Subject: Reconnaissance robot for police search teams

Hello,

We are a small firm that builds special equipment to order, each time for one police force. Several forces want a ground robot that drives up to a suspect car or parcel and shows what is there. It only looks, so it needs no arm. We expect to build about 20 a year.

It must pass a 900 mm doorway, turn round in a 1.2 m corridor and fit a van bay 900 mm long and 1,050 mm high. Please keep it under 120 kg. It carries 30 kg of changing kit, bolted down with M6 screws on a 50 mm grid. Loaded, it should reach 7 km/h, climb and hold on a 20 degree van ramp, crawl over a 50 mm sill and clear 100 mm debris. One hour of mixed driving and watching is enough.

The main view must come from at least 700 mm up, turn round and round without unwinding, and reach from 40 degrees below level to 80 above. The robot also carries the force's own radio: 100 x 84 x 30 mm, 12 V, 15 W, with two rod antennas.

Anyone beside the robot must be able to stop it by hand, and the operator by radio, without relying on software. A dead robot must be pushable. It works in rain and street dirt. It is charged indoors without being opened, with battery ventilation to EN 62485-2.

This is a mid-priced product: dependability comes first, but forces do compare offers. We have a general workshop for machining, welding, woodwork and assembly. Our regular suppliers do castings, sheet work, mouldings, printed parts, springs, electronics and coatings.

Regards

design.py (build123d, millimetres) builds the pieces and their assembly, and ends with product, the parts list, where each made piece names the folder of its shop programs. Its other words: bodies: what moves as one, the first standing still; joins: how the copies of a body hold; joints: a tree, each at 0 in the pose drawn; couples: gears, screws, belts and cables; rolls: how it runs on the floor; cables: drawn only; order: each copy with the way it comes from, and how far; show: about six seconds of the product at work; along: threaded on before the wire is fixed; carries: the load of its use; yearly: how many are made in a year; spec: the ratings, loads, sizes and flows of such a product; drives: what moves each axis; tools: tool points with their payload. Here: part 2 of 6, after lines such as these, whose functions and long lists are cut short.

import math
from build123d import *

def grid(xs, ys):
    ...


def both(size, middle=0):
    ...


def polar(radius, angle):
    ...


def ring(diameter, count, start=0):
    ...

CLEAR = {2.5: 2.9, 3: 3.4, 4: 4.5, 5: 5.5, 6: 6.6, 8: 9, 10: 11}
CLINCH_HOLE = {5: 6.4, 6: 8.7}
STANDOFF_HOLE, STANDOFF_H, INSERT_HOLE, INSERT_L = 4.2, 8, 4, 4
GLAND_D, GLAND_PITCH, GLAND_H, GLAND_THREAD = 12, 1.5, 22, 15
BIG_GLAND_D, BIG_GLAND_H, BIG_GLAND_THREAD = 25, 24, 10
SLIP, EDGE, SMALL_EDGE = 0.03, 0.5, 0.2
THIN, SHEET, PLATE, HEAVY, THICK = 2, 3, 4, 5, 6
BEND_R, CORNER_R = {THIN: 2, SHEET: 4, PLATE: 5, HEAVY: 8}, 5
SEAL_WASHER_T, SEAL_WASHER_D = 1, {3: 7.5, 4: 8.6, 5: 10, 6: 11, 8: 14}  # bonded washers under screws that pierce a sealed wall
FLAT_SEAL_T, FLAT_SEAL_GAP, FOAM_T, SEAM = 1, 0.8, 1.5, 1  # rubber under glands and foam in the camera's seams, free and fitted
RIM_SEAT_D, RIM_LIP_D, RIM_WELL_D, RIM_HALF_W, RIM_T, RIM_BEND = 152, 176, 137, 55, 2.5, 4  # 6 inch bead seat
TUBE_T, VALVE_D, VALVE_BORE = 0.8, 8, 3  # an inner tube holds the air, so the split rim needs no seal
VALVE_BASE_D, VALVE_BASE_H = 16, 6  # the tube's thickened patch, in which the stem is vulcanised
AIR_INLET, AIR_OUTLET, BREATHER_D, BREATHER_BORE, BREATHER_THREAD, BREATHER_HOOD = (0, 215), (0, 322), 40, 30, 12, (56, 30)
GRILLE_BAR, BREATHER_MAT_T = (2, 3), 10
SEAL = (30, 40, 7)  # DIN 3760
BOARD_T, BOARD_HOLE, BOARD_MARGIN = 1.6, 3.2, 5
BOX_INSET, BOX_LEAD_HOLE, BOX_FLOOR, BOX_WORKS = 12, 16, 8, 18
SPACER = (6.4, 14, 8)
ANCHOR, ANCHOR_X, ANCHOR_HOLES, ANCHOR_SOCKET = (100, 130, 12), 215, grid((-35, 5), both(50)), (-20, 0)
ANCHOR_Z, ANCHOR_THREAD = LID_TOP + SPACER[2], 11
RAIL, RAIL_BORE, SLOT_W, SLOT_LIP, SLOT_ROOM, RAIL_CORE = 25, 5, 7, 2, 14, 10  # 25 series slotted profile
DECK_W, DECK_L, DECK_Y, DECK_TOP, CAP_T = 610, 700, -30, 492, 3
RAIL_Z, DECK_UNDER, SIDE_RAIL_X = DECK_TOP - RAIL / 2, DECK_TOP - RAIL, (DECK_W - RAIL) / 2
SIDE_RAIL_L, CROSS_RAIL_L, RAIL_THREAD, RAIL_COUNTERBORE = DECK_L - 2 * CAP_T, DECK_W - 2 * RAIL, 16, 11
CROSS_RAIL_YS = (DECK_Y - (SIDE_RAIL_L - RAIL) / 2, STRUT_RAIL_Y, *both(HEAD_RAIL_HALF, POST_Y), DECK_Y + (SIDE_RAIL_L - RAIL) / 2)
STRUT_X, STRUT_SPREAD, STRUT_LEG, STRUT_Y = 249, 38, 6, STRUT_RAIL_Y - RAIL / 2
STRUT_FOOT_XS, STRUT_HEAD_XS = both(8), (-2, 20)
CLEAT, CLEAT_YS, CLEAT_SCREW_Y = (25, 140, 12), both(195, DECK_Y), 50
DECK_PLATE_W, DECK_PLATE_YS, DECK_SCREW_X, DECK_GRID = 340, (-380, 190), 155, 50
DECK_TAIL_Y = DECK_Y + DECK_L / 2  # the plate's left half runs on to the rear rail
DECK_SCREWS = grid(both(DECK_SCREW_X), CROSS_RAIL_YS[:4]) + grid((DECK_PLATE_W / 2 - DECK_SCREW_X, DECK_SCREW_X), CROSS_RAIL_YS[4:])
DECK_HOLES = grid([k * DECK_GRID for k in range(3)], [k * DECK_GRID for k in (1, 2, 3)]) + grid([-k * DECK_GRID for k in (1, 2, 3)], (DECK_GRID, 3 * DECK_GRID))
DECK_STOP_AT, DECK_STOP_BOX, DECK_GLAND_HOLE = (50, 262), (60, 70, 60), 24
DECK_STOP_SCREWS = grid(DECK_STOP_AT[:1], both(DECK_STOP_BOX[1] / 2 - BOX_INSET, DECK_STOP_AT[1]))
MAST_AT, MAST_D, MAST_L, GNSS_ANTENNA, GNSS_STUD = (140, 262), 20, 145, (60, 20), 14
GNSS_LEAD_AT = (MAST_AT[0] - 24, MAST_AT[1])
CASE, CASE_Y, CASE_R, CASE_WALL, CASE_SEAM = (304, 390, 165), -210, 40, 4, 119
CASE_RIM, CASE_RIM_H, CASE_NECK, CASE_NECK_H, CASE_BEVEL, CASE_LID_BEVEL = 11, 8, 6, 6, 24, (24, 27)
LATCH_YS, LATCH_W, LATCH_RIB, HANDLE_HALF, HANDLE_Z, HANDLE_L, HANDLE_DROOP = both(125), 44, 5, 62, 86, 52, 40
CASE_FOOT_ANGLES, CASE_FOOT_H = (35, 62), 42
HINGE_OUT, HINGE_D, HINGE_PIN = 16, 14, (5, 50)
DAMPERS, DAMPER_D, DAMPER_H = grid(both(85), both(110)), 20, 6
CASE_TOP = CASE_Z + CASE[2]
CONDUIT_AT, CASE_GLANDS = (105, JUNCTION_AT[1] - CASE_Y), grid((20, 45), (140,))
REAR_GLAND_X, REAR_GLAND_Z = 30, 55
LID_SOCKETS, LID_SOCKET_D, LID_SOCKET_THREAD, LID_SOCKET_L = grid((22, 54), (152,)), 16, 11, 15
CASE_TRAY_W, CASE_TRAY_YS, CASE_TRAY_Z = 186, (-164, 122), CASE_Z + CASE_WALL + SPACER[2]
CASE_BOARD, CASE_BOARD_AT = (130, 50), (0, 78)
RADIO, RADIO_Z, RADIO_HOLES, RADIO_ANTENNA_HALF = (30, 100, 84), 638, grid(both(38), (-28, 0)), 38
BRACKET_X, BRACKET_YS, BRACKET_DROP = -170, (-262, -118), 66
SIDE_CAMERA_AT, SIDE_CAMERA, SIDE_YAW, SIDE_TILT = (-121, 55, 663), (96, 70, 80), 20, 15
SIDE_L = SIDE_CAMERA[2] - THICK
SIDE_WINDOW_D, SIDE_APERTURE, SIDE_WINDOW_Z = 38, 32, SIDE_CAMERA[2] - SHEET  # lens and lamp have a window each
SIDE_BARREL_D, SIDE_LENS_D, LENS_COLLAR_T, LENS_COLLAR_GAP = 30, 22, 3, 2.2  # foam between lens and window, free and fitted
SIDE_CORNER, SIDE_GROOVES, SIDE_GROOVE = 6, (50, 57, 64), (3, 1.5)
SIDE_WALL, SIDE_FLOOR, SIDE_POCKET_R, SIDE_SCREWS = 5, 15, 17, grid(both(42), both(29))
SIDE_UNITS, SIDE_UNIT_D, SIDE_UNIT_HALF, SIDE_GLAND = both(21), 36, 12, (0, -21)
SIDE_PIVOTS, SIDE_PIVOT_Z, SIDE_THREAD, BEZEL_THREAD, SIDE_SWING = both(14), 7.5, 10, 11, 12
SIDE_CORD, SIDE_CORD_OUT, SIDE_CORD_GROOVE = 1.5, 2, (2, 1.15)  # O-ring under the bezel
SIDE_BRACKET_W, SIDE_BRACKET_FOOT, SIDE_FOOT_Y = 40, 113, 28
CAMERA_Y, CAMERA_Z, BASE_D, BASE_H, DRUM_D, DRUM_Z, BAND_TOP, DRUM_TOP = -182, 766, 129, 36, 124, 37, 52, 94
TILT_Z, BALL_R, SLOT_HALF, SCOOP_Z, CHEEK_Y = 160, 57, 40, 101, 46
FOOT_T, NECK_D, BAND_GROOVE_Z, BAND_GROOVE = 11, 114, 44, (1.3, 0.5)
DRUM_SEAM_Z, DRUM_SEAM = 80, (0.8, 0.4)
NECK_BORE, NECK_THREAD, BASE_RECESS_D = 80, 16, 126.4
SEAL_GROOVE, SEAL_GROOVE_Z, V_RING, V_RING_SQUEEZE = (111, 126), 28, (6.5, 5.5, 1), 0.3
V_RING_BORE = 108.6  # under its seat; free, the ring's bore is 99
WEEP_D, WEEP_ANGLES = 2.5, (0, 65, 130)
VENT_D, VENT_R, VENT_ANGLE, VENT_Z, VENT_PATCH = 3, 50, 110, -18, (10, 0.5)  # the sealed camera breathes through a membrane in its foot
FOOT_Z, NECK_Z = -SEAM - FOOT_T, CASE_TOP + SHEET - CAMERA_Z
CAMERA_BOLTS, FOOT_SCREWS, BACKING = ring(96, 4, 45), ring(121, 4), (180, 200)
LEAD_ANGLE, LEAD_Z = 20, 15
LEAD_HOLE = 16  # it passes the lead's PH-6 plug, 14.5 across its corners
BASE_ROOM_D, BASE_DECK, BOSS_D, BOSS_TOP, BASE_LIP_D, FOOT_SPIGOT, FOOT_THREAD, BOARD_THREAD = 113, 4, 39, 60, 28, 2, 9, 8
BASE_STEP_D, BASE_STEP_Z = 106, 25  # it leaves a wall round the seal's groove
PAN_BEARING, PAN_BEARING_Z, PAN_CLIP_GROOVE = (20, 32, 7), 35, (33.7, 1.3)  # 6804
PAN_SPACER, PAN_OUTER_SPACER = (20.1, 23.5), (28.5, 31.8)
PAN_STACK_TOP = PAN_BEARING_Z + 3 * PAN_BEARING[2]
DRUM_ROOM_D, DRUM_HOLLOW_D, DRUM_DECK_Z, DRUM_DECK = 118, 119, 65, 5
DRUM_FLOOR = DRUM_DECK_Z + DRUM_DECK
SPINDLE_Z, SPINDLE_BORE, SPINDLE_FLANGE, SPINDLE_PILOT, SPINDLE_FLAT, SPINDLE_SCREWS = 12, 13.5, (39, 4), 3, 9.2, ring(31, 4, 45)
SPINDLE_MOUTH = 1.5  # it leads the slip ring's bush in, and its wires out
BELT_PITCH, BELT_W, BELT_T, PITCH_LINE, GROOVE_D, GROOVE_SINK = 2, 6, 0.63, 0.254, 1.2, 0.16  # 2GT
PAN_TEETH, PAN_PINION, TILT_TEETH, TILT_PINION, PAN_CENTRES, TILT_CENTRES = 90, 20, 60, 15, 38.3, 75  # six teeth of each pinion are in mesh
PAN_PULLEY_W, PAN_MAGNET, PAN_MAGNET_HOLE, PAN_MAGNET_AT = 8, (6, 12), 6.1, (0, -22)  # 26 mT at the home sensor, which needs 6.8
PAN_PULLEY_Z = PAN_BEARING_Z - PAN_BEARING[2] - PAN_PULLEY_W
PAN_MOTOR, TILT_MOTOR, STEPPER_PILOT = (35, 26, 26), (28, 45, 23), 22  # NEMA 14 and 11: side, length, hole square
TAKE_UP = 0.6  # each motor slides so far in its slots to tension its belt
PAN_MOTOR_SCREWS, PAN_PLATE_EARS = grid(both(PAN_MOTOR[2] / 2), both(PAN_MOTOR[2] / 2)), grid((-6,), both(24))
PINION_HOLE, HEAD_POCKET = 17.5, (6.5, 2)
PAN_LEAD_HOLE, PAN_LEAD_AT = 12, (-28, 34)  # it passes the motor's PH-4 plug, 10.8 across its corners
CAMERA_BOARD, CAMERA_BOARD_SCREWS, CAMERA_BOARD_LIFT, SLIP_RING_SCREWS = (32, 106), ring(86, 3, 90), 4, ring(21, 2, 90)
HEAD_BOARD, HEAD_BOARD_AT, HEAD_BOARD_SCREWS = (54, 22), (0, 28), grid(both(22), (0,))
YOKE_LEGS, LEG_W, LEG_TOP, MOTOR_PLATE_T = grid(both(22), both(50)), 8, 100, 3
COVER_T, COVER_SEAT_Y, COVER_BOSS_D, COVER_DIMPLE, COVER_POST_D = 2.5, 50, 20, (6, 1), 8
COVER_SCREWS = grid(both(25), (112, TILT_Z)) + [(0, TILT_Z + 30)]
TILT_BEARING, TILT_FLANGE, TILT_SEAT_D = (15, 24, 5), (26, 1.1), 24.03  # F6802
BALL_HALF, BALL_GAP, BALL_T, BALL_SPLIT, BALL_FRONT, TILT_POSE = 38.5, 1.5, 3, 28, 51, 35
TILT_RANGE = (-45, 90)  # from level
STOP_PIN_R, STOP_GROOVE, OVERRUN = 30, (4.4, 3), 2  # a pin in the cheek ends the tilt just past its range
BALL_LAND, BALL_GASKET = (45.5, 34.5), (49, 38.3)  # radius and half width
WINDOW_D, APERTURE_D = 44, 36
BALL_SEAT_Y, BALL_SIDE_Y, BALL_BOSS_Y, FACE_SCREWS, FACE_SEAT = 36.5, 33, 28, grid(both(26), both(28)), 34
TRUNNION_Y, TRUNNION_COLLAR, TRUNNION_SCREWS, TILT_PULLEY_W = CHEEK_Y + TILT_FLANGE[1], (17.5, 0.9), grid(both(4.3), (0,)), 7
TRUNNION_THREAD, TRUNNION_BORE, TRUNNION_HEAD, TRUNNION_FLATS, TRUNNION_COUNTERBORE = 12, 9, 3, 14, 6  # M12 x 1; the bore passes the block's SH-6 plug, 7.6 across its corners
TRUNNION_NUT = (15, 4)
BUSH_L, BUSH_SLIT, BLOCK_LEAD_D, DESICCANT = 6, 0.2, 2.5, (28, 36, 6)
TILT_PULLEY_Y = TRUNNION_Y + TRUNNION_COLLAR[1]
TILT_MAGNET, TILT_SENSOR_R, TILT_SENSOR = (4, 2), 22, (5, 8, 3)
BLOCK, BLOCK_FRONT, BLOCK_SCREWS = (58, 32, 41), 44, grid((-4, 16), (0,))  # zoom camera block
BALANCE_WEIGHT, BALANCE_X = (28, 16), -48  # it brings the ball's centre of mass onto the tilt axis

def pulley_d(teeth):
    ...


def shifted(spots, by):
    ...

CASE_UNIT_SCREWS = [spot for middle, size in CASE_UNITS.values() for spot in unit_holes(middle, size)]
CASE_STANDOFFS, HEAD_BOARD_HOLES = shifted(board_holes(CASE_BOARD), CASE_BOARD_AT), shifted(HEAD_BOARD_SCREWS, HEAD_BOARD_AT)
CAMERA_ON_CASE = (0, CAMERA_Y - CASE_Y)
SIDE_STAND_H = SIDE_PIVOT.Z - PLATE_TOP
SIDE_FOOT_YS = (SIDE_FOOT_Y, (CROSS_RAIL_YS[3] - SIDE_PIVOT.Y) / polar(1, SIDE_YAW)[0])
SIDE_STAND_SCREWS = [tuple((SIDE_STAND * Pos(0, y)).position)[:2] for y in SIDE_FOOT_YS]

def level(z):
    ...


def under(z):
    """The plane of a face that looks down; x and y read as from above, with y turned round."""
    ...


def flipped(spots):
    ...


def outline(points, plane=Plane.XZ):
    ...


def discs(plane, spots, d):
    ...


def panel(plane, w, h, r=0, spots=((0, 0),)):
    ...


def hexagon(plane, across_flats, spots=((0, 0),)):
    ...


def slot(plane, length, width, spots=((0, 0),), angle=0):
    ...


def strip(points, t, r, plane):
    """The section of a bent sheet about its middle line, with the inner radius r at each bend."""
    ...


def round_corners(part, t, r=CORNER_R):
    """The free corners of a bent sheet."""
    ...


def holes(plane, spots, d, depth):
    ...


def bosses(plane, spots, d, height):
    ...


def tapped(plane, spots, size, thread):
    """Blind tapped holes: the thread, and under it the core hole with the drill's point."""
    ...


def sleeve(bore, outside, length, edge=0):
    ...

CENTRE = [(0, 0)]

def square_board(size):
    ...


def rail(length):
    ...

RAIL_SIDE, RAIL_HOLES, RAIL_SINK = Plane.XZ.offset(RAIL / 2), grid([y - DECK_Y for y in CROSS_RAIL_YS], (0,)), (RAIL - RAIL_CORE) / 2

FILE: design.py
def make_side_rail():
    """The screws' heads bear on the profile's core."""
    with BuildPart() as part:
        add(rail(SIDE_RAIL_L))
        holes(RAIL_SIDE, RAIL_HOLES, CLEAR[6], RAIL)
        holes(RAIL_SIDE, RAIL_HOLES, RAIL_COUNTERBORE, RAIL_SINK)
    return part.part


def make_cross_rail():
    with BuildPart() as part:
        add(rail(CROSS_RAIL_L))
        for x in (CROSS_RAIL_L / 2, RAIL_THREAD - CROSS_RAIL_L / 2):
            holes(Plane.YZ.offset(x), CENTRE, 6, RAIL_THREAD)
    return part.part


def make_deck_plate():
    top, half, (front, rear) = level(SHEET), DECK_PLATE_W / 2, DECK_PLATE_YS
    with BuildPart() as part:
        with BuildSketch() as sketch:
            Polygon((-half, front), (half, front), (half, DECK_TAIL_Y), (0, DECK_TAIL_Y), (0, rear), (-half, rear), align=None)
            fillet(sketch.vertices(), 8)
        extrude(amount=SHEET)
        holes(top, DECK_STOP_SCREWS, CLEAR[4], SHEET)
        holes(top, [DECK_STOP_AT], DECK_GLAND_HOLE, SHEET)
        holes(top, [MAST_AT], CLEAR[8], SHEET)
        holes(top, [GNSS_LEAD_AT], BOX_LEAD_HOLE, SHEET)
        holes(top, DECK_SCREWS + SIDE_STAND_SCREWS[1:], CLEAR[5], SHEET)
        holes(top, shifted(DAMPERS, (0, CASE_Y)) + DECK_HOLES, CLEAR[6], SHEET)
        holes(top, SIDE_STAND_SCREWS[:1], CLINCH_HOLE[5], SHEET)
        holes(top, shifted([CONDUIT_AT], (0, CASE_Y)), 44, SHEET)
        extrude(slot(Plane.XY, 56, 30, [((CASE_GLANDS[0][0] + CASE_GLANDS[1][0]) / 2, CASE_GLANDS[0][1] + CASE_Y)]), SHEET, mode=Mode.SUBTRACT)
        extrude(panel(Plane.XY, 130, 130, 20, [(0, (CROSS_RAIL_YS[0] + CROSS_RAIL_YS[1]) / 2)]), SHEET, mode=Mode.SUBTRACT)
    return part.part


def make_cleat():
    with BuildPart() as part:
        extrude(panel(Plane.XY, *CLEAT[:2]), CLEAT[2])
        holes(level(CLEAT[2]), grid((0,), both(CLEAT_SCREW_Y)), CLEAR[5], CLEAT[2])
    return part.part


def make_spacer():
    return sleeve(*SPACER, SMALL_EDGE)


ANCHOR_EDGE = Plane((0, ANCHOR[1] / 2, 0), x_dir=(1, 0, 0), z_dir=(0, 1, 0))
ANCHOR_EDGE_HOLES = grid([STRUT_X - ANCHOR_X + x for x in STRUT_FOOT_XS], (0,))


def make_anchor_plate():
    with BuildPart() as part:
        extrude(panel(Plane.XY, *ANCHOR[:2], 5), ANCHOR[2] / 2, both=True)
        holes(level(ANCHOR[2] / 2), ANCHOR_HOLES, 5, ANCHOR[2])
        holes(level(ANCHOR[2] / 2), [ANCHOR_SOCKET], 6, ANCHOR[2])
        tapped(ANCHOR_EDGE, ANCHOR_EDGE_HOLES, 5, ANCHOR_THREAD)
    return part.part


STRUT_H = RAIL_Z - ANCHOR_Z - ANCHOR[2] / 2


def make_strut():
    """Two stays in a V, from the anchor plate's edge up to the cross rail and under the side rail."""
    seat, corner, foot, leg = STRUT_H - RAIL / 2, CROSS_RAIL_L / 2 - STRUT_X - 1, ANCHOR[2] / 2 + 1, STRUT_LEG
    with BuildPart() as part:
        with BuildSketch():
            Polygon((-15, -foot), (15, -foot), (15, foot), (leg, foot), (STRUT_SPREAD + leg, seat), (corner, seat), (corner, STRUT_H + 8), (-10, STRUT_H + 8), (-10, seat),
                    (-leg, seat - 4), (-leg, foot), (-15, foot), align=None)
            Polygon((0, foot + 2), (STRUT_SPREAD - 2.5, seat - 3.5), (corner - 4, seat - 3.5), (corner - 8, seat), (0, seat), align=None, mode=Mode.SUBTRACT)
        extrude(amount=SHEET)
        holes(level(SHEET), grid(STRUT_FOOT_XS, (0,)) + grid(STRUT_HEAD_XS, (STRUT_H,)), CLEAR[5], SHEET)
    return part.part


# Equipment case: a bought protective case of size 1450, drilled for its fittings


def case_band(z, height, out, bevel=None, top=False):
    """One storey of the case, standing out from its wall by out."""
    with BuildPart() as part:
        extrude(panel(level(z), CASE[0] + 2 * out, CASE[1] + 2 * out, CASE_R + out), height)
        if bevel:
            end = part.faces().sort_by(Axis.Z)[-1 if top else 0]
            chamfer(end.edges(), bevel[1], bevel[0], reference=end)
            fillet([edge for group in part.edges().filter_by(Plane.XY).group_by(Axis.Z)[(1 if top else 0):][:2] for edge in group], 12)
    return part.part


def latch_ribs(points):
    for y in LATCH_YS:
        for edge in both((LATCH_W + LATCH_RIB) / 2 + 0.5, y):
            extrude(outline([(-CASE[0] / 2 - x, z) for x, z in points], Plane.XZ.offset(-edge)), LATCH_RIB / 2, both=True)


def hinge_knuckles(offsets, width, root_z):
    """Knuckles round the hinge pins, each tied to the rim of its own half."""
    x = CASE[0] / 2 + HINGE_OUT
    for y in (y + offset for y in LATCH_YS for offset in offsets):
        plane = Plane.XZ.offset(-y - width / 2)
        bosses(plane, [(x, CASE_SEAM)], HINGE_D, width)
        extrude(outline([(x - HINGE_D / 2, CASE_SEAM), (x + HINGE_D / 2, CASE_SEAM), (CASE[0] / 2 + CASE_RIM, root_z), (CASE[0] / 2, root_z)], plane), width, dir=plane.z_dir)


def case_feet():
    """Ribs on the corners of the hinge side, on which the case stands when it is carried."""
    rib = [(CASE_R - CASE_BEVEL, 2), (CASE_R - 10, 2), (CASE_R + 3, CASE_BEVEL - 4), (CASE_R + 3, CASE_FOOT_H - 4), (CASE_R - 2, CASE_FOOT_H)]
    for end in (-1, 1):
        for angle in CASE_FOOT_ANGLES:
            corner = Pos(CASE[0] / 2 - CASE_R, end * (CASE[1] / 2 - CASE_R)) * Rot(0, 0, end * angle)
            extrude(corner * outline(rib), LATCH_RIB / 2, both=True)


def hinge_bores():
    for y in LATCH_YS:
        holes(Plane.XZ.offset(-y + HINGE_PIN[1] / 2), [(CASE[0] / 2 + HINGE_OUT, CASE_SEAM)], *HINGE_PIN)


def make_case_base():
    rim = CASE_SEAM - CASE_NECK_H - CASE_RIM_H
    with BuildPart() as part:
        add(case_band(0, rim, 0, (CASE_BEVEL, CASE_BEVEL)))
        add(case_band(rim, CASE_RIM_H, CASE_RIM))
        add(case_band(rim + CASE_RIM_H, CASE_NECK_H, CASE_NECK))
        latch_ribs([(-1, 35), (8, 42), (22, 92), (22, CASE_SEAM), (-1, CASE_SEAM)])
        hinge_knuckles(both(19), 12, rim)
        case_feet()
        extrude(panel(Plane.YZ.offset(-CASE[0] / 2), 10, 18, 3, grid(both(HANDLE_HALF + 11), (HANDLE_Z,))), -21)
        add(case_band(CASE_WALL, CASE_SEAM, -CASE_WALL, (CASE_BEVEL - 2, CASE_BEVEL - 2)), mode=Mode.SUBTRACT)
        hinge_bores()
        holes(level(CASE_WALL), DAMPERS, CLEAR[6], CASE_WALL)
        holes(level(CASE_WALL), CASE_GLANDS, GLAND_D + 0.3, CASE_WALL)
        holes(level(CASE_WALL), [CONDUIT_AT], BIG_GLAND_D + 0.5, CASE_WALL + 1)
        holes(Plane.XZ.offset(CASE_WALL - CASE[1] / 2), [(REAR_GLAND_X, REAR_GLAND_Z)], GLAND_D + 0.3, CASE_WALL)
    return part.part


def make_case_lid():
    rim, crown = CASE_SEAM + CASE_NECK_H, CASE_SEAM + CASE_NECK_H + CASE_RIM_H
    with BuildPart() as part:
        add(case_band(CASE_SEAM, CASE_NECK_H, CASE_NECK))
        add(case_band(rim, CASE_RIM_H, CASE_RIM))
        add(case_band(crown, CASE[2] - crown, CASE_NECK, CASE_LID_BEVEL, top=True))
        latch_ribs([(-1, CASE_SEAM), (22, CASE_SEAM), (22, crown + 3), (-12, CASE[2] - 3), (-18, CASE[2] - 3)])
        hinge_knuckles((0,), 25, crown)
        add(case_band(CASE_SEAM - 1, CASE[2] - CASE_SEAM - CASE_WALL + 1, -CASE_WALL, (CASE_LID_BEVEL[0] - 8, CASE_LID_BEVEL[1] - 8), top=True), mode=Mode.SUBTRACT)
        hinge_bores()
        holes(level(CASE[2]), shifted(CAMERA_BOLTS, CAMERA_ON_CASE), CLEAR[6], CASE_WALL)
        holes(level(CASE[2]), LID_SOCKETS, LID_SOCKET_D + 0.3, CASE_WALL)
    return part.part


def make_case_latch():
    reach = CASE_NECK_H + CASE_RIM_H
    with BuildPart() as part:
        extrude(outline([(-CASE_NECK - 1, reach), (-CASE_RIM, reach), (-CASE_RIM, -reach), (-3, -reach), (-3, -reach - 4), (-CASE_RIM - 2, -reach - 5), (-CASE_RIM - 3, -reach - 26),
                         (-CASE_RIM - 7, -reach - 26), (-CASE_RIM - 8, reach), (-CASE_RIM - 4, reach + 4), (-CASE_NECK - 1, reach + 4)]), LATCH_W / 2, both=True)
    return part.part


def make_case_handle():
    with BuildPart() as part:
        extrude(strip([(0, -HANDLE_HALF), (HANDLE_L, -HANDLE_HALF), (HANDLE_L, HANDLE_HALF), (0, HANDLE_HALF)], 12, 12, Plane.XY), 7, both=True)
        fillet(part.edges().filter_by(Plane.XY).filter_by(lambda edge: edge.center().X > 1), 4)
        for y in both(HANDLE_HALF):
            bosses(Plane.XZ.offset(-y - 6), CENTRE, 14, 12)
    return part.part


def make_case_tray():
    with BuildPart() as part:
        extrude(panel(Plane.XY, CASE_TRAY_W, CASE_TRAY_YS[1] - CASE_TRAY_YS[0], 6, [(0, sum(CASE_TRAY_YS) / 2)]), THIN)
        holes(level(THIN), DAMPERS, CLEAR[6], THIN)
        holes(level(THIN), CASE_UNIT_SCREWS, CLEAR[4], THIN)
        holes(level(THIN), CASE_STANDOFFS, STANDOFF_HOLE, THIN)
    return part.part


def make_case_board():
    return square_board(CASE_BOARD)


def make_backing_plate():
    with BuildPart() as part:
        extrude(panel(Plane.XY, *BACKING, 25), SHEET)
        holes(level(SHEET), CAMERA_BOLTS, CLEAR[6], SHEET)
        holes(level(SHEET), CENTRE, 60, SHEET)
    return part.part


def make_radio_bracket():
    middle = SHEET / 2
    with BuildPart() as part:
        extrude(strip([(BASE_D / 2, middle), (BRACKET_X + middle, middle), (BRACKET_X + middle, -BRACKET_DROP)], SHEET, BEND_R[SHEET], Plane.XZ.offset(CAMERA_Y - BRACKET_YS[1])),
                BRACKET_YS[1] - BRACKET_YS[0], dir=(0, -1, 0))
        round_corners(part, SHEET)
        holes(level(SHEET), CAMERA_BOLTS, CLEAR[6], SHEET)
        holes(Plane.YZ.offset(BRACKET_X + SHEET), shifted(RADIO_HOLES, (CASE_Y - CAMERA_Y, RADIO_Z - CASE_TOP)), CLEAR[4], SHEET)
    return part.part


# Side camera


def side_pocket(z=SIDE_FLOOR, out=0):
    return panel(level(z), SIDE_CAMERA[0] + 2 * (out - SIDE_WALL), SIDE_CAMERA[1] + 2 * (out - SIDE_WALL), SIDE_POCKET_R + out)


def make_side_housing():
    h, w, _ = SIDE_CAMERA
    with BuildPart() as part:
        extrude(panel(Plane.XY, h, w, SIDE_CORNER), SIDE_L)
        extrude(side_pocket(), SIDE_L, mode=Mode.SUBTRACT)
        for y in (w / 2, SIDE_GROOVE[1] - w / 2):
            extrude(panel(Plane.XZ.offset(y), h, SIDE_GROOVE[0], spots=grid((0,), SIDE_GROOVES)), -SIDE_GROOVE[1], mode=Mode.SUBTRACT)
        inner, outer = (side_pocket(SIDE_L, out) for out in both(SIDE_CORD_GROOVE[0] / 2, SIDE_CORD_OUT))
        extrude(outer - inner, SIDE_CORD_GROOVE[1], dir=(0, 0, -1), mode=Mode.SUBTRACT)
        tapped(level(SIDE_L), SIDE_SCREWS, 3, BEZEL_THREAD)
        holes(level(SIDE_FLOOR), grid(SIDE_UNITS, both(SIDE_UNIT_HALF)), CLEAR[3], SIDE_FLOOR)
        holes(level(SIDE_FLOOR), [SIDE_GLAND], GLAND_D, SIDE_FLOOR)
        tapped(Plane((0, w / 2, SIDE_PIVOT_Z), x_dir=(1, 0, 0), z_dir=(0, 1, 0)), grid(SIDE_PIVOTS, (0,)), 5, SIDE_THREAD)
    return part.part


def make_side_window():
    with BuildPart() as part:
        bosses(Plane.XY, CENTRE, SIDE_WINDOW_D, SHEET)
    return part.part


SIDE_WINDOW_SEAT = SIDE_WINDOW_D + 0.6


def make_side_bezel():
    """Its metal parts the two windows, so that no light of the lamp gets to the lens."""
    with BuildPart() as part:
        extrude(panel(Plane.XY, *SIDE_CAMERA[:2], SIDE_CORNER), THICK)
        holes(level(THICK), SIDE_SCREWS, CLEAR[3], THICK)
        holes(level(THICK), grid(SIDE_UNITS, (0,)), SIDE_APERTURE, THICK)
        holes(level(THICK), grid(SIDE_UNITS, (0,)), SIDE_WINDOW_SEAT, SHEET)
    return part.part


def make_lens_collar():
    return sleeve(SIDE_LENS_D, SIDE_BARREL_D, LENS_COLLAR_T)


def make_side_bracket():
    """Its foot reaches to a cross rail; the upper hole is an arc, to aim the camera."""
    low, span = Vector(*polar(SIDE_PIVOTS[0], 90 - SIDE_TILT)) + (0, SIDE_STAND_H), SIDE_PIVOTS[1] - SIDE_PIVOTS[0]
    with BuildPart() as part:
        extrude(strip([(HEAVY / 2, SIDE_STAND_H + span - 2), (HEAVY / 2, HEAVY / 2), (SIDE_BRACKET_FOOT, HEAVY / 2)], HEAVY, BEND_R[HEAVY], Plane.YZ), SIDE_BRACKET_W / 2, both=True)
        round_corners(part, HEAVY)
        holes(level(HEAVY), grid((0,), SIDE_FOOT_YS), CLEAR[5], HEAVY)
        with BuildSketch(Plane.XZ):
            with Locations(low):
                Circle(CLEAR[5] / 2)
            SlotArc(Edge.make_circle(span, Plane(low), 90 - SIDE_TILT - SIDE_SWING, 90 - SIDE_TILT + SIDE_SWING), CLEAR[5])
        extrude(amount=-HEAVY, mode=Mode.SUBTRACT)
    return part.part


# Pan-tilt camera

FOOT_TOP = FOOT_SPIGOT - SEAM
NECK_PROFILE = [(NECK_D / 2 - EDGE, NECK_Z), (NECK_D / 2, NECK_Z + EDGE), (NECK_D / 2, FOOT_Z)]
FOOT_PROFILE = [(BASE_D / 2 - EDGE, FOOT_Z), (BASE_D / 2, FOOT_Z + EDGE), (BASE_D / 2, -SEAM), (BASE_ROOM_D / 2 - 0.05, -SEAM),
                (BASE_ROOM_D / 2 - 0.05, FOOT_TOP - EDGE), (BASE_ROOM_D / 2 - 0.05 - EDGE, FOOT_TOP)]

VENT_AT, VENT_WAY = polar(VENT_R, VENT_ANGLE), Plane((*polar(NECK_D / 2, VENT_ANGLE), VENT_Z), z_dir=(*polar(1, VENT_ANGLE), 0))


def make_camera_foot():
    top = level(FOOT_TOP)
    with BuildPart() as part:
        revolve(outline([(0, FOOT_Z), (NECK_BORE / 2, FOOT_Z), (NECK_BORE / 2, NECK_Z), *NECK_PROFILE, *FOOT_PROFILE, (0, FOOT_TOP)]), Axis.Z)
        tapped(under(NECK_Z), CAMERA_BOLTS, 6, NECK_THREAD)
        holes(top, FOOT_SCREWS, CLEAR[3], FOOT_TOP - FOOT_Z)
        tapped(top, CAMERA_BOARD_SCREWS + SLIP_RING_SCREWS, 3, BOARD_THREAD)
        holes(top, [VENT_AT], VENT_D, FOOT_TOP - VENT_Z)
        holes(VENT_WAY, CENTRE, VENT_D, NECK_D / 2 - NECK_BORE / 2 + 1)
    return part.part


def make_camera_gasket():
    with BuildPart() as part:
        add(sleeve(BASE_ROOM_D, BASE_RECESS_D - 0.2, FOAM_T))
        holes(level(FOAM_T), FOOT_SCREWS, CLEAR[3], FOAM_T)
    return part.part


BASE_OUTSIDE = [(BASE_D / 2 - SMALL_EDGE, -SEAM), (BASE_D / 2, SMALL_EDGE - SEAM), (BASE_D / 2, BASE_H - EDGE), (BASE_D / 2 - EDGE, BASE_H),
                (BOSS_D / 2, BASE_H), (BOSS_D / 2, BOSS_TOP - EDGE), (BOSS_D / 2 - EDGE, BOSS_TOP)]
BASE_SEAT = [(PAN_BEARING[1] / 2 + EDGE, BOSS_TOP), (PAN_BEARING[1] / 2, BOSS_TOP - EDGE), (PAN_BEARING[1] / 2, PAN_BEARING_Z), (BASE_LIP_D / 2, PAN_BEARING_Z), (BASE_LIP_D / 2, BASE_H - BASE_DECK)]
BASE_ROOM = [(BASE_STEP_D / 2, BASE_H - BASE_DECK), (BASE_STEP_D / 2, BASE_STEP_Z), (BASE_ROOM_D / 2, BASE_STEP_Z),
             (BASE_ROOM_D / 2, EDGE), (BASE_ROOM_D / 2 + EDGE, 0), (BASE_RECESS_D / 2, 0), (BASE_RECESS_D / 2, -SEAM)]
PAN_MOTOR_MIDDLE, PAN_MOTOR_ROOM = (-PAN_CENTRES, 0), (-PAN_CENTRES - TAKE_UP / 2, 0)
LEAD_WAY = Plane((*polar(BASE_D / 2, LEAD_ANGLE), LEAD_Z), z_dir=(*polar(1, LEAD_ANGLE), 0))
WEEP_WAYS = [Plane((*polar(BASE_D / 2, angle), SEAL_GROOVE_Z + WEEP_D / 2 + SMALL_EDGE), z_dir=(*polar(1, angle), 0)) for angle in WEEP_ANGLES]


def make_camera_base():
    deck = level(BASE_H)
    with BuildPart() as part:
        revolve(outline(BASE_OUTSIDE + BASE_SEAT + BASE_ROOM), Axis.Z)
        add(Pos(0, 0, SEAL_GROOVE_Z) * sleeve(*SEAL_GROOVE, BASE_H - SEAL_GROOVE_Z), mode=Mode.SUBTRACT)
        for weep in WEEP_WAYS:
            holes(weep, CENTRE, WEEP_D, BASE_D - SEAL_GROOVE[1])
        holes(level(PAN_STACK_TOP + PAN_CLIP_GROOVE[1]), CENTRE, *PAN_CLIP_GROOVE)
        holes(deck, [PAN_MOTOR_ROOM], PINION_HOLE, BASE_DECK)
        holes(deck, shifted(PAN_MOTOR_SCREWS, PAN_MOTOR_ROOM), *HEAD_POCKET)
        holes(deck, shifted(PAN_PLATE_EARS, PAN_MOTOR_MIDDLE), 3, BASE_DECK)
        holes(deck, [PAN_LEAD_AT], PAN_LEAD_HOLE, BASE_DECK)
        holes(LEAD_WAY.offset(1), CENTRE, LEAD_HOLE, BASE_D / 2 - BASE_ROOM_D / 2 + 2)
        tapped(under(0), FOOT_SCREWS, 3, FOOT_THREAD)
    return part.part


def make_pan_plate():
    (x, half), ear = PAN_PLATE_EARS[1], 10
    with BuildPart() as part:
        extrude(panel(Plane.XY, PAN_MOTOR[0] - 1, PAN_MOTOR[0] - 1, 4), THIN)
        extrude(slot(Plane.XY, 2 * half + ear, ear, [(x, 0)], 90), THIN)
        holes(level(THIN), CENTRE, STEPPER_PILOT + 0.3, THIN)
        holes(level(THIN), PAN_MOTOR_SCREWS, CLEAR[3], THIN)
        extrude(slot(Plane.XY, CLEAR[3] + TAKE_UP, CLEAR[3], shifted(PAN_PLATE_EARS, (TAKE_UP / 2, 0))), THIN, mode=Mode.SUBTRACT)
    return part.part


def make_drum_gasket():
    return sleeve(DRUM_ROOM_D, DRUM_D - EDGE, FOAM_T)


DRUM_OUTSIDE = [(BASE_D / 2 - EDGE, DRUM_Z), (BASE_D / 2, DRUM_Z + EDGE), (BASE_D / 2, BAND_TOP - 3), (DRUM_D / 2, BAND_TOP), (DRUM_D / 2, DRUM_TOP - EDGE), (DRUM_D / 2 - EDGE, DRUM_TOP)]
DRUM_HOLLOW = [(DRUM_HOLLOW_D / 2 + EDGE, DRUM_Z), (DRUM_HOLLOW_D / 2, DRUM_Z + EDGE), (DRUM_HOLLOW_D / 2, DRUM_DECK_Z), (PAN_BEARING[0] / 2, DRUM_DECK_Z)]
COUNTERSINK = 6.8  # ISO 10642 M3

def make_pan_drum():
    with BuildPart() as part:
        revolve(outline(DRUM_OUTSIDE + [(DRUM_ROOM_D / 2, DRUM_TOP), (DRUM_ROOM_D / 2, DRUM_FLOOR), (PAN_BEARING[0] / 2, DRUM_FLOOR)] + DRUM_HOLLOW[::-1]), Axis.Z)
        add(Pos(0, 0, BAND_GROOVE_Z) * sleeve(BASE_D - 2 * BAND_GROOVE[1], BASE_D + 1, BAND_GROOVE[0]), mode=Mode.SUBTRACT)
        add(Pos(0, 0, DRUM_SEAM_Z) * sleeve(DRUM_D - 2 * DRUM_SEAM[1], DRUM_D + 1, DRUM_SEAM[0]), mode=Mode.SUBTRACT)
        holes(level(DRUM_FLOOR), YOKE_LEGS + HEAD_BOARD_HOLES, 3, DRUM_DECK)
        with Locations(*[(x, y, DRUM_FLOOR) for x, y in SPINDLE_SCREWS]):
            CounterSinkHole(CLEAR[3] / 2, COUNTERSINK / 2, DRUM_DECK, 90)
    return part.part


SPINDLE_RELIEF = (18.6, 2)  # M20 x 1 for a KM4 lock nut
SPINDLE_PROFILE = [(PAN_BEARING[0] / 2 - 0.7, SPINDLE_Z), (PAN_BEARING[0] / 2, SPINDLE_Z + 0.7), (PAN_BEARING[0] / 2, PAN_STACK_TOP), (PAN_SPACER[1] / 2, PAN_STACK_TOP),
                   (PAN_SPACER[1] / 2, DRUM_DECK_Z - SPINDLE_FLANGE[1]), (SPINDLE_FLANGE[0] / 2, DRUM_DECK_Z - SPINDLE_FLANGE[1])]
SPINDLE_HEAD = [(SPINDLE_FLANGE[0] / 2, DRUM_DECK_Z), ((PAN_BEARING[0] - SLIP) / 2, DRUM_DECK_Z), ((PAN_BEARING[0] - SLIP) / 2, DRUM_DECK_Z + SPINDLE_PILOT - EDGE),
                ((PAN_BEARING[0] - SLIP) / 2 - EDGE, DRUM_DECK_Z + SPINDLE_PILOT)]
SPINDLE_TOP, SPINDLE_FLAT_TOP = DRUM_DECK_Z + SPINDLE_PILOT, PAN_PULLEY_Z + PAN_PULLEY_W + 1
SPINDLE_INSIDE = [(SPINDLE_BORE / 2 + SPINDLE_MOUTH, SPINDLE_TOP), (SPINDLE_BORE / 2, SPINDLE_TOP - SPINDLE_MOUTH), (SPINDLE_BORE / 2, SPINDLE_Z + SPINDLE_MOUTH), (SPINDLE_BORE / 2 + SPINDLE_MOUTH, SPINDLE_Z)]


def make_pan_spindle():
    with BuildPart() as part:
        revolve(outline(SPINDLE_PROFILE + SPINDLE_HEAD + SPINDLE_INSIDE), Axis.Z)
        add(Pos(0, 0, PAN_PULLEY_Z) * sleeve(SPINDLE_RELIEF[0], PAN_BEARING[0] + 1, SPINDLE_RELIEF[1]), mode=Mode.SUBTRACT)
        extrude(panel(level(SPINDLE_Z), 2, PAN_BEARING[0], spots=[(SPINDLE_FLAT + 1, 0)]), SPINDLE_FLAT_TOP - SPINDLE_Z, mode=Mode.SUBTRACT)
        holes(level(DRUM_DECK_Z), SPINDLE_SCREWS, 3, SPINDLE_FLANGE[1])
    return part.part


def make_pan_spacer():
    return sleeve(*PAN_SPACER, PAN_BEARING[2], SMALL_EDGE)


def make_pan_outer_spacer():
    return sleeve(*PAN_OUTER_SPACER, PAN_BEARING[2], SMALL_EDGE)


def pulley_grooves(teeth):
    return ring(pulley_d(teeth) - 2 * GROOVE_SINK, teeth)


def toothed(plane, teeth, width):
    bosses(plane, CENTRE, pulley_d(teeth), width)
    holes(plane.offset(width), pulley_grooves(teeth), GROOVE_D, width)


PULLEY_BORE, PULLEY_FLAT = PAN_BEARING[0] + 0.05, SPINDLE_FLAT + 0.05


def pulley_bore():
    with BuildSketch() as sketch:
        Circle(PULLEY_BORE / 2)
        with Locations((PULLEY_FLAT + 1, 0)):
            Rectangle(2, PULLEY_BORE, mode=Mode.SUBTRACT)
    return sketch.sketch


def make_pan_pulley():
    with BuildPart() as part:
        toothed(Plane.XY, PAN_TEETH, PAN_PULLEY_W)
        extrude(pulley_bore(), PAN_PULLEY_W, mode=Mode.SUBTRACT)
        holes(level(PAN_PULLEY_W), [PAN_MAGNET_AT], PAN_MAGNET_HOLE, PAN_PULLEY_W)
    return part.part


def make_camera_board():
    with BuildPart() as part:
        add(sleeve(*CAMERA_BOARD, BOARD_T))
        holes(level(BOARD_T), CAMERA_BOARD_SCREWS, BOARD_HOLE, BOARD_T)
    return part.part


def make_head_board():
    with BuildPart() as part:
        extrude(panel(Plane.XY, *HEAD_BOARD), BOARD_T)
        holes(level(BOARD_T), HEAD_BOARD_SCREWS, BOARD_HOLE, BOARD_T)
    return part.part


def dome(radius, foot):
    """The head's upright body with its round top."""
    with BuildPart() as part:
        with BuildSketch(Plane.XZ):
            with BuildLine():
                Polyline((0, TILT_Z + radius), (0, foot), (radius, foot), (radius, TILT_Z))
                RadiusArc((radius, TILT_Z), (0, TILT_Z + radius), -radius)
            make_face()
        revolve(axis=Axis.Z)
    return part.part


def between(y0, y1):
    """All that lies between two planes across the tilt axis."""
    return Solid.make_box(4 * DRUM_D, y1 - y0, 4 * DRUM_D, Plane((-2 * DRUM_D, y0, -DRUM_D)))


def cheek(y):
    """The plane across the tilt axis at y, looking outward; x and z read as (x, -z) on the drive side."""
    return Plane((0, y, 0), x_dir=(1, 0, 0), z_dir=(0, math.copysign(1, y), 0))


def globe(radius, half):
    """A ball about the Y axis, cut flat at both sides."""
    rim = math.sqrt(radius**2 - half**2)
    with BuildPart() as part:
        with BuildSketch():
            with BuildLine():
                Polyline((-rim, -half), (0, -half), (0, half), (-rim, half))
                ThreePointArc((-rim, half), (-radius, 0), (-rim, -half))
            make_face()
        revolve(axis=Axis.Y)
    return part.part


TILT_MOTOR_Z, STOP_PIN = TILT_Z - TILT_CENTRES, [(0, TILT_Z - STOP_PIN_R)]
TILT_MOTOR_SCREWS = grid(both(TILT_MOTOR[2] / 2), both(TILT_MOTOR[2] / 2, TILT_MOTOR_Z))


def make_yoke():
    foot, motor = DRUM_TOP + SEAM, TILT_MOTOR[0] + 0.6
    with BuildPart() as part:
        add(dome(DRUM_D / 2, foot))
        add(between(-CHEEK_Y, CHEEK_Y), mode=Mode.INTERSECT)
        with BuildSketch(Plane.YZ):
            with Locations((0, SCOOP_Z + TILT_Z)):
                SlotOverall(2 * TILT_Z, 2 * SLOT_HALF, rotation=90)
        extrude(amount=DRUM_D, both=True, mode=Mode.SUBTRACT)
        add(Pos(0, 0, TILT_Z) * Rot(0, 90, 0) * globe(BALL_R + BALL_GAP - 0.2, SLOT_HALF), mode=Mode.SUBTRACT)
        for x, y in YOKE_LEGS:
            extrude(slot(level(DRUM_FLOOR), abs(y) - SLOT_HALF + LEG_W / 2, LEG_W, [(x, math.copysign(abs(y) + SLOT_HALF + LEG_W / 2, y) / 2)], 90), LEG_TOP - DRUM_FLOOR)
        extrude(panel(level(DRUM_FLOOR), 2 * YOKE_LEGS[1][0], MOTOR_PLATE_T, spots=[(0, SLOT_HALF + MOTOR_PLATE_T / 2)]), LEG_TOP - DRUM_FLOOR)
        extrude(panel(level(foot), motor, 2 * SLOT_HALF), TILT_MOTOR_Z + motor / 2 - foot, mode=Mode.SUBTRACT)
        extrude(panel(level(foot), motor + 2, CHEEK_Y, spots=[(0, SLOT_HALF + MOTOR_PLATE_T + CHEEK_Y / 2)]), LEG_TOP - foot, mode=Mode.SUBTRACT)
        holes(level(LEG_TOP), YOKE_LEGS, CLEAR[3], LEG_TOP - DRUM_FLOOR)
        for spots, d in (([(0, TILT_MOTOR_Z)], STEPPER_PILOT + 0.5), (TILT_MOTOR_SCREWS, CLEAR[2.5])):
            extrude(slot(cheek(SLOT_HALF), d + TAKE_UP, d, shifted(flipped(spots), (0, TAKE_UP / 2)), 90), CHEEK_Y - SLOT_HALF, mode=Mode.SUBTRACT)
        with Locations(*[Pos(0, 0, TILT_Z) * cheek(y).location for y in both(CHEEK_Y)]):
            CounterSinkHole(TILT_SEAT_D / 2, TILT_SEAT_D / 2 + EDGE, CHEEK_Y, 90)
        holes(cheek(CHEEK_Y), flipped(COVER_SCREWS + STOP_PIN), INSERT_HOLE, INSERT_L + 1)
        holes(cheek(CHEEK_Y), flipped(STOP_PIN), CLEAR[3], CHEEK_Y - SLOT_HALF + 1)
        holes(cheek(-CHEEK_Y), COVER_SCREWS, INSERT_HOLE, INSERT_L + 1)
        extrude(panel(cheek(-CHEEK_Y), TILT_SENSOR[0] + 0.4, TILT_SENSOR[1] + 0.4, spots=[(0, TILT_Z - TILT_SENSOR_R)]), -TILT_SENSOR[2] - 1.5, mode=Mode.SUBTRACT)
    return part.part


def make_cheek_cover():
    with BuildPart() as room:
        add(dome(DRUM_D / 2 - COVER_T, DRUM_TOP))
        holes(cheek(DRUM_D), flipped(COVER_SCREWS), COVER_POST_D, DRUM_D)
    with BuildPart() as part:
        add(dome(DRUM_D / 2, DRUM_TOP + SEAM))
        bosses(cheek(CHEEK_Y), [(0, -TILT_Z)], COVER_BOSS_D, DRUM_D / 2 + EDGE - CHEEK_Y)
        add(room.part, mode=Mode.SUBTRACT)
        add(between(CHEEK_Y + SEAM, DRUM_D), mode=Mode.INTERSECT)
        holes(cheek(DRUM_D / 2 + EDGE), [(0, -TILT_Z)], *COVER_DIMPLE)
        bosses(cheek(CHEEK_Y), flipped(COVER_SCREWS), COVER_POST_D, SEAM)
        holes(cheek(DRUM_D), flipped(COVER_SCREWS), CLEAR[3], DRUM_D)
        holes(cheek(DRUM_D), flipped(COVER_SCREWS), 6.2, DRUM_D - COVER_SEAT_Y)
    return part.part


def make_cover_gasket():
    """It follows the cover's rim; the tilt axis is at the origin."""
    outer, inner = (math.sqrt(r**2 - (CHEEK_Y + SEAM) ** 2) for r in (DRUM_D / 2, DRUM_D / 2 - COVER_T))
    leg = TILT_Z - DRUM_TOP - SEAM
    with BuildPart() as part:
        for r, mode in ((outer, Mode.ADD), (inner, Mode.SUBTRACT)):
            extrude(discs(Plane.XY, CENTRE, 2 * r) + panel(Plane.XY, 2 * r, leg, spots=[(0, leg / 2)]), FOAM_T, mode=mode)
    return part.part


def ball_section(plane, radius, half):
    with BuildSketch(plane) as sketch:
        Circle(radius)
        Rectangle(2 * half, 2 * radius + 2, mode=Mode.INTERSECT)
    return sketch.sketch


def make_ball_gasket():
    with BuildPart() as part:
        extrude(ball_section(Plane.XY, *BALL_GASKET), FOAM_T)
        extrude(ball_section(Plane.XY, *BALL_LAND), FOAM_T, mode=Mode.SUBTRACT)
    return part.part


def make_ball_shell():
    split, back = Plane.YZ.offset(BALL_SPLIT), Plane.YZ.offset(BALANCE_X)
    with BuildPart() as room:
        add(globe(BALL_R - BALL_T, BALL_SIDE_Y))
        for y in both(BALL_HALF):
            holes(cheek(y), CENTRE, 22, BALL_HALF - BALL_BOSS_Y)
        extrude(slot(split, 21, 9, [(math.copysign(abs(y) + 6, y), z) for y, z in FACE_SCREWS]), -10, mode=Mode.SUBTRACT)
        holes(back, CENTRE, BALANCE_WEIGHT[0] / 2, BALL_R + BALANCE_X)
    with BuildPart() as part:
        add(globe(BALL_R, BALL_HALF))
        add(room.part, mode=Mode.SUBTRACT)
        extrude(panel(split, 3 * BALL_R, 3 * BALL_R), BALL_R, mode=Mode.SUBTRACT)
        holes(split, FACE_SCREWS, INSERT_HOLE, INSERT_L + 2)
        holes(back, CENTRE, INSERT_HOLE, INSERT_L + 2)
        for y in both(BALL_HALF):
            holes(cheek(y), CENTRE, TILT_BEARING[0] + 0.3, BALL_HALF - BALL_SEAT_Y)
        holes(cheek(BALL_SEAT_Y), TRUNNION_SCREWS, INSERT_HOLE, BALL_SEAT_Y - BALL_BOSS_Y)
        holes(cheek(-BALL_SEAT_Y), CENTRE, TRUNNION_THREAD + 0.3, BALL_SEAT_Y - BALL_BOSS_Y)
        extrude(hexagon(cheek(-BALL_BOSS_Y), TRUNNION_NUT[0] + 0.3), TRUNNION_NUT[1], mode=Mode.SUBTRACT)
        holes(cheek(-BALL_HALF), [polar(TILT_SENSOR_R, TILT_POSE - 90)], TILT_MAGNET[0] + 0.3, TILT_MAGNET[1])
        with BuildSketch(cheek(BALL_HALF)):
            SlotArc(Edge.make_circle(STOP_PIN_R, Plane.XY, 90 + TILT_RANGE[0] - OVERRUN, 90 + TILT_RANGE[1] + OVERRUN), STOP_GROOVE[0])
        extrude(amount=-STOP_GROOVE[1], mode=Mode.SUBTRACT)
    return part.part


def make_balance_weight():
    return sleeve(CLEAR[3], *BALANCE_WEIGHT)


def make_ball_face():
    split, front = Plane.YZ.offset(BALL_SPLIT), Plane.YZ.offset(BALL_FRONT)
    with BuildPart() as part:
        add(globe(BALL_R, BALL_HALF))
        extrude(panel(split.offset(SEAM), 3 * BALL_R, 3 * BALL_R), BALL_FRONT - BALL_SPLIT - SEAM, mode=Mode.INTERSECT)
        extrude(ball_section(split, *BALL_LAND), SEAM)
        extrude(panel(split, BLOCK[1], BALL_T, spots=[(0, -(BLOCK[2] + BALL_T) / 2)]), BLOCK_SCREWS[0][0] - 6 - BALL_SPLIT)
        extrude(panel(split, BLOCK[1] + 2, BLOCK[2] + 1, spots=[(0, 0.5)]), BLOCK_FRONT + 1 - BALL_SPLIT, mode=Mode.SUBTRACT)
        holes(front, CENTRE, WINDOW_D + 0.6, SHEET)
        holes(front, CENTRE, APERTURE_D, BALL_FRONT - BLOCK_FRONT)
        holes(front, FACE_SCREWS, CLEAR[3], BALL_FRONT - BALL_SPLIT)
        holes(front, FACE_SCREWS, 6.2, BALL_FRONT - FACE_SEAT)
        holes(level(-BLOCK[2] / 2), BLOCK_SCREWS, CLEAR[3], BALL_T)
    return part.part


def make_window():
    with BuildPart() as part:
        bosses(Plane.XY, CENTRE, WINDOW_D, SHEET)
    return part.part


JOURNAL_D = TILT_BEARING[0] - 0.02
JOURNAL = [(JOURNAL_D / 2 - EDGE, BALL_SEAT_Y), (JOURNAL_D / 2, BALL_SEAT_Y + EDGE), (JOURNAL_D / 2, TRUNNION_Y), (TRUNNION_COLLAR[0] / 2, TRUNNION_Y), (TRUNNION_COLLAR[0] / 2, TILT_PULLEY_Y)]
TILT_PULLEY_TOP, TRUNNION_SEAT_Y = TILT_PULLEY_Y + TILT_PULLEY_W, 52


def make_tilt_pulley():
    with BuildPart() as part:
        revolve(outline([(0, BALL_SEAT_Y), *JOURNAL, (0, TILT_PULLEY_Y)]), Axis.Z)
        toothed(level(TILT_PULLEY_Y), TILT_TEETH, TILT_PULLEY_W)
        holes(level(TILT_PULLEY_TOP), TRUNNION_SCREWS, CLEAR[3], TILT_PULLEY_TOP - BALL_SEAT_Y)
        holes(level(TILT_PULLEY_TOP), TRUNNION_SCREWS, TRUNNION_COUNTERBORE, TILT_PULLEY_TOP - TRUNNION_SEAT_Y)
    return part.part


TRUNNION_TIP, TRUNNION_TOP, TRUNNION_RELIEF = BALL_BOSS_Y - 1, TILT_PULLEY_Y + TRUNNION_HEAD, (10.6, 2)


def make_cable_trunnion():
    thread, relief = TRUNNION_THREAD / 2, TRUNNION_RELIEF[0] / 2
    with BuildPart() as part:
        revolve(outline([(TRUNNION_BORE / 2, TRUNNION_TIP), (thread - 0.7, TRUNNION_TIP), (thread, TRUNNION_TIP + 0.7), (thread, BALL_SEAT_Y - TRUNNION_RELIEF[1]), (relief, BALL_SEAT_Y - TRUNNION_RELIEF[1]),
                         (relief, BALL_SEAT_Y), *JOURNAL[:-1], (TRUNNION_COLLAR[0] / 2, TRUNNION_TOP), (TRUNNION_BORE / 2, TRUNNION_TOP)]), Axis.Z)
        extrude(panel(level(TILT_PULLEY_Y), 4, TRUNNION_COLLAR[0], spots=grid(both(TRUNNION_FLATS / 2 + 2), (0,))), TRUNNION_HEAD, mode=Mode.SUBTRACT)
    return part.part


# Standard parts

CAP_HEADS = {2.5: (4.5, 2.5, 2), 3: (5.5, 3, 2.5), 4: (7, 4, 3), 5: (8.5, 5, 4), 6: (10, 6, 5), 8: (13, 8, 6)}
BUTTON_HEADS = {3: (5.7, 1.65, 2), 4: (7.6, 2.2, 2.5), 5: (9.5, 2.75, 3), 6: (10.5, 3.3, 4)}
LOCK_NUTS = {4: (7, 3.2, 5), 5: (8, 4.7, 6.2), 6: (10, 5.2, 7), 10: (16, 8.4, 11.4), 16: (24, 14.8, 19.6)}
CLINCH_NUTS = {5: (8.7, 2), 6: (11, 4)}


def shank(d, length):
    return [(0, -length), (0.4 * d, -length), (d / 2, 0.1 * d - length), (d / 2, 0)]


def make_cap_screw(d, length):
    head, height, key = CAP_HEADS[d]
    with BuildPart() as part:
        revolve(outline(shank(d, length) + [(head / 2, 0), (head / 2, 0.9 * height), (head / 2 - 0.1 * height, height), (0, height)]), Axis.Z)
        extrude(hexagon(level(height), key), -height / 2, mode=Mode.SUBTRACT)
    return part.part


def make_button_screw(d, length):
    head, height, key = BUTTON_HEADS[d]
    with BuildPart() as part:
        revolve(outline(shank(d, length) + [(head / 2, 0), (head / 2, 0.15 * height), (0.42 * head, 0.55 * height), (0.6 * key, height), (0, height)]), Axis.Z)
        extrude(hexagon(level(height), key), -0.6 * height, mode=Mode.SUBTRACT)
    return part.part


def make_countersunk_screw(length):
    with BuildPart() as part:
        revolve(outline(shank(3, length)[:-1] + [(1.5, -1.86), (3.36, 0), (0, 0)]), Axis.Z)
        extrude(hexagon(Plane.XY, 2), -1.1, mode=Mode.SUBTRACT)
    return part.part


def make_set_screw(d, length):
    with BuildPart() as part:
        revolve(outline(shank(d, length) + [(0, 0)]), Axis.Z)
        extrude(hexagon(Plane.XY, d / 2), -0.4 * length, mode=Mode.SUBTRACT)
    return part.part


def make_wheel_stud():
    with BuildPart() as part:
        revolve(outline(shank(10, 25) + [(0, 0)]), Axis.Z)
        extrude(hexagon(Plane.XY, 16), 6.4)
    return part.part


def make_nut(d, across_flats, height, collar=0):
    with BuildPart() as part:
        extrude(hexagon(Plane.XY, across_flats), height)
        if collar:
            bosses(Plane.XY, CENTRE, 0.9 * across_flats, collar)
        holes(level(max(height, collar)), CENTRE, d, max(height, collar))
    return part.part


def make_lock_nut(d):
    return make_nut(d, *LOCK_NUTS[d])


def make_clinch_nut(d):
    outside, height = CLINCH_NUTS[d]
    with BuildPart() as part:
        revolve(outline([(d / 2, -0.9), (CLINCH_HOLE[d] / 2, -0.9), (CLINCH_HOLE[d] / 2, 0), (outside / 2, 0), (outside / 2, height), (d / 2, height)]), Axis.Z)
    return part.part


def make_seal_washer(d):
    return sleeve(d + 0.2, SEAL_WASHER_D[d], SEAL_WASHER_T)


def make_flat_seal(d):
    return sleeve(d, d + 5, FLAT_SEAL_T)


def make_insert():
    with BuildPart() as part:
        revolve(outline([(1.5, 0), (INSERT_HOLE / 2, 0), (INSERT_HOLE / 2, -INSERT_L), (1.5, -INSERT_L)]), Axis.Z)
    return part.part


def make_pin(d, length):
    with BuildPart() as part:
        bosses(Plane.XY, CENTRE, d, length)
        chamfer(part.edges().filter_by(GeomType.CIRCLE), 0.2)
    return part.part


def race_d(bearing):
    return bearing[0] + 0.32 * (bearing[1] - bearing[0])


def make_inner_ring(bearing):
    return sleeve(bearing[0], race_d(bearing), bearing[2])


def make_outer_ring(bearing, flange=None):
    with BuildPart() as part:
        add(sleeve(race_d(bearing) + 0.1, bearing[1], bearing[2]))
        if flange:
            add(Pos(0, 0, bearing[2] - flange[1]) * sleeve(bearing[1], *flange))
    return part.part


def make_circlip(groove, bore, thickness):
    with BuildPart() as part:
        with BuildSketch():
            Circle(groove / 2 - 0.02)
            with Locations((bore / 80, 0)):
                Circle(0.455 * bore, mode=Mode.SUBTRACT)
            with Locations((bore / 2, 0)):
                Rectangle(bore / 2, bore / 4, mode=Mode.SUBTRACT)
        extrude(amount=thickness)
    return part.part


def make_spiral_ring(groove, wall, thickness):
    """Two turns of flat wire; their ends show as a step on each face."""
    with BuildPart() as part:
        add(sleeve(groove - 2 * wall, groove - 0.04, thickness))
        for z, y in ((thickness / 2, 0), (thickness, groove / 4)):
            extrude(panel(level(z), groove / 2, groove / 10, spots=[(groove / 2, y)]), -thickness / 2, mode=Mode.SUBTRACT)
    return part.part


def make_o_ring(bore, cord):
    with BuildPart() as part:
        Torus((bore + cord) / 2, cord / 2)
    return part.part


def make_window_ring():
    path = side_pocket(0, SIDE_CORD_OUT).wire()
    with BuildPart() as part:
        with BuildSketch(Plane(path @ 0, z_dir=path % 0)):
            Circle(SIDE_CORD / 2)
        sweep(path=path)
    return part.part


def make_shaft_seal():
    lip, case, w = SEAL[0] / 2 - 0.15, SEAL[1] / 2, SEAL[2]
    with BuildPart() as part:
        revolve(outline([(case, 0), (case, w), (lip + 0.6, w), (lip + 0.6, 3), (lip, 2), (lip + 0.8, 0.8), (lip + 2, 0.8), (lip + 2, w - 1.5), (case - 1.5, w - 1.5), (case - 1.5, 0)]), Axis.Z)
    return part.part


def make_v_ring():
    """As fitted: its body is stretched onto the seat, and its lip is bent back by the drum."""
    (wall, body, lip), seat, bore, tip = V_RING, SEAL_GROOVE[0] / 2, V_RING_BORE / 2, DRUM_Z - SEAL_GROOVE_Z + V_RING_SQUEEZE
    with BuildPart() as part:
        revolve(outline([(bore, 0), (seat + wall, 0), (seat + wall, body - 1), (seat + 2 * lip, body - 1), (seat + wall + lip / 2, tip - lip), (seat + wall, tip), (seat + lip / 2, body), (bore, body)]), Axis.Z)
    return part.part


def make_slit_bush(bore, seat):
    """The slit lets it onto a lead that has its plugs; it closes in the seat."""
    with BuildPart() as part:
        add(sleeve(bore, seat + 0.1, BUSH_L))
        extrude(panel(Plane.XY, seat, BUSH_SLIT, spots=[(seat / 2, 0)]), BUSH_L, mode=Mode.SUBTRACT)
    return part.part


def make_key(size, round_ends):
    with BuildPart() as part:
        extrude(slot(Plane.YZ, size[2], size[0], angle=90) if round_ends else panel(Plane.YZ, size[0], size[2]), size[1])
    return part.part


def make_gland(d, cable, height, thread):
    with BuildPart() as part:
        bosses(level(-thread), CENTRE, d, thread + height)
        extrude(hexagon(Plane.XY, d + 3), 3.5)
        revolve(outline([(0, 5.5), (d / 2 + 2.4, 5.5), (d / 2 + 2.4, height - 5), (d / 2, height), (0, height)]), Axis.Z)
        holes(level(height), CENTRE, cable, height + thread)
    return part.part


def make_breather():
    """A hood whose mouth looks down; a cross in its bore carries the filter mat and keeps fingers out."""
    d, h = BREATHER_HOOD
    with BuildPart() as part:
        bosses(Plane.XY, CENTRE, d, h)
        fillet(part.edges().sort_by(Axis.Z)[-1], 3)
        bosses(level(-BREATHER_THREAD), CENTRE, BREATHER_D, BREATHER_THREAD)
        holes(level(h - 3), CENTRE, d - 6, h - 8)
        holes(level(h - 3), CENTRE, BREATHER_BORE, h + BREATHER_THREAD)
        extrude(panel(Plane.XZ, 36, h - 10, 3, [(0, h / 2 + 1)]), -d, mode=Mode.SUBTRACT)
        for angle in (0, 90):
            extrude(slot(level(-BREATHER_THREAD), BREATHER_D - 4, GRILLE_BAR[0], angle=angle), GRILLE_BAR[1])
    return part.part


def make_breather_mat():
    """Open-cell foam: air passes, spray and dust do not."""
    with BuildPart() as part:
        bosses(level(GRILLE_BAR[1] - BREATHER_THREAD), CENTRE, BREATHER_BORE, BREATHER_MAT_T)
    return part.part


def make_slot_grommet(size):
    w, l = size
    with BuildPart() as part:
        extrude(slot(level(-THIN - 1), l + 0.5, w + 0.5, angle=90), THIN + 1)
        extrude(slot(Plane.XY, l + 3, w + 3, angle=90), 1.5)
        extrude(slot(level(-THIN - 1), l - 4, w - 4, angle=90), THIN + 3, mode=Mode.SUBTRACT)
    return part.part


def make_grommet(wall, hole, bore):
    seat = 1.025 * hole / 2
    with BuildPart() as part:
        revolve(outline([(bore / 2, -wall - 1), (seat, -wall - 1), (seat, 0), (hole / 2 + 2, 0), (hole / 2 + 1.5, 2), (bore / 2, 2)]), Axis.Z)
    return part.part


def make_slot_nut():
    lip = -SLOT_LIP
    half = [(SLOT_W / 2 - 0.2, -0.5), (SLOT_W / 2 - 0.2, lip), (SLOT_ROOM / 2 - 0.5, lip), (SLOT_ROOM / 2 - 0.5, lip - 2), (4.2, lip - 4.3)]
    with BuildPart() as part:
        extrude(outline(half + [(-y, z) for y, z in half[::-1]], Plane.YZ), 7, both=True)
        with Locations((4.7, 0, (RAIL_CORE - RAIL) / 2 + 1.75)):
            Sphere(1.75)  # a sprung ball keeps it where it is put
        holes(Plane.XY, CENTRE, 5, 7)
    return part.part


def make_rail_cap():
    with BuildPart() as part:
        extrude(panel(Plane.XY, RAIL, RAIL, 1.5), CAP_T)
        bosses(level(-7), CENTRE, RAIL_BORE + 0.1, 7)
    return part.part


DAMPER_STUDS = (23, 12)


def make_case_damper():
    with BuildPart() as part:
        bosses(Plane.XY, CENTRE, DAMPER_D, DAMPER_H)
        bosses(level(-DAMPER_STUDS[1]), CENTRE, 6, DAMPER_H + sum(DAMPER_STUDS))
    return part.part


def make_valve():
    """The inner tube's stem, with its cap; the core is not drawn"""
    root = -RIM_T - VALVE_BASE_H
    with BuildPart() as part:
        revolve(outline([(0, root), (VALVE_D / 2, root), (VALVE_D / 2, 3), (3.6, 14), (3.6, 17), (4.5, 17), (4.5, 27), (0, 27)]), Axis.Z)
        holes(level(25), CENTRE, VALVE_BORE, 25 - root)
    return part.part


# Bought units of the wheel drive, built along the motor's axis from the middle of the gearbox

MOTOR_SHAFT_D, MOTOR_FLAT, MOTOR_THREAD = 10, 4, 12


def d_shape(plane, d, flat):
    with BuildSketch(plane) as sketch:
        Circle(d / 2)
        with Locations((flat + d / 2, 0)):
            Rectangle(d, d, mode=Mode.SUBTRACT)
    return sketch.sketch
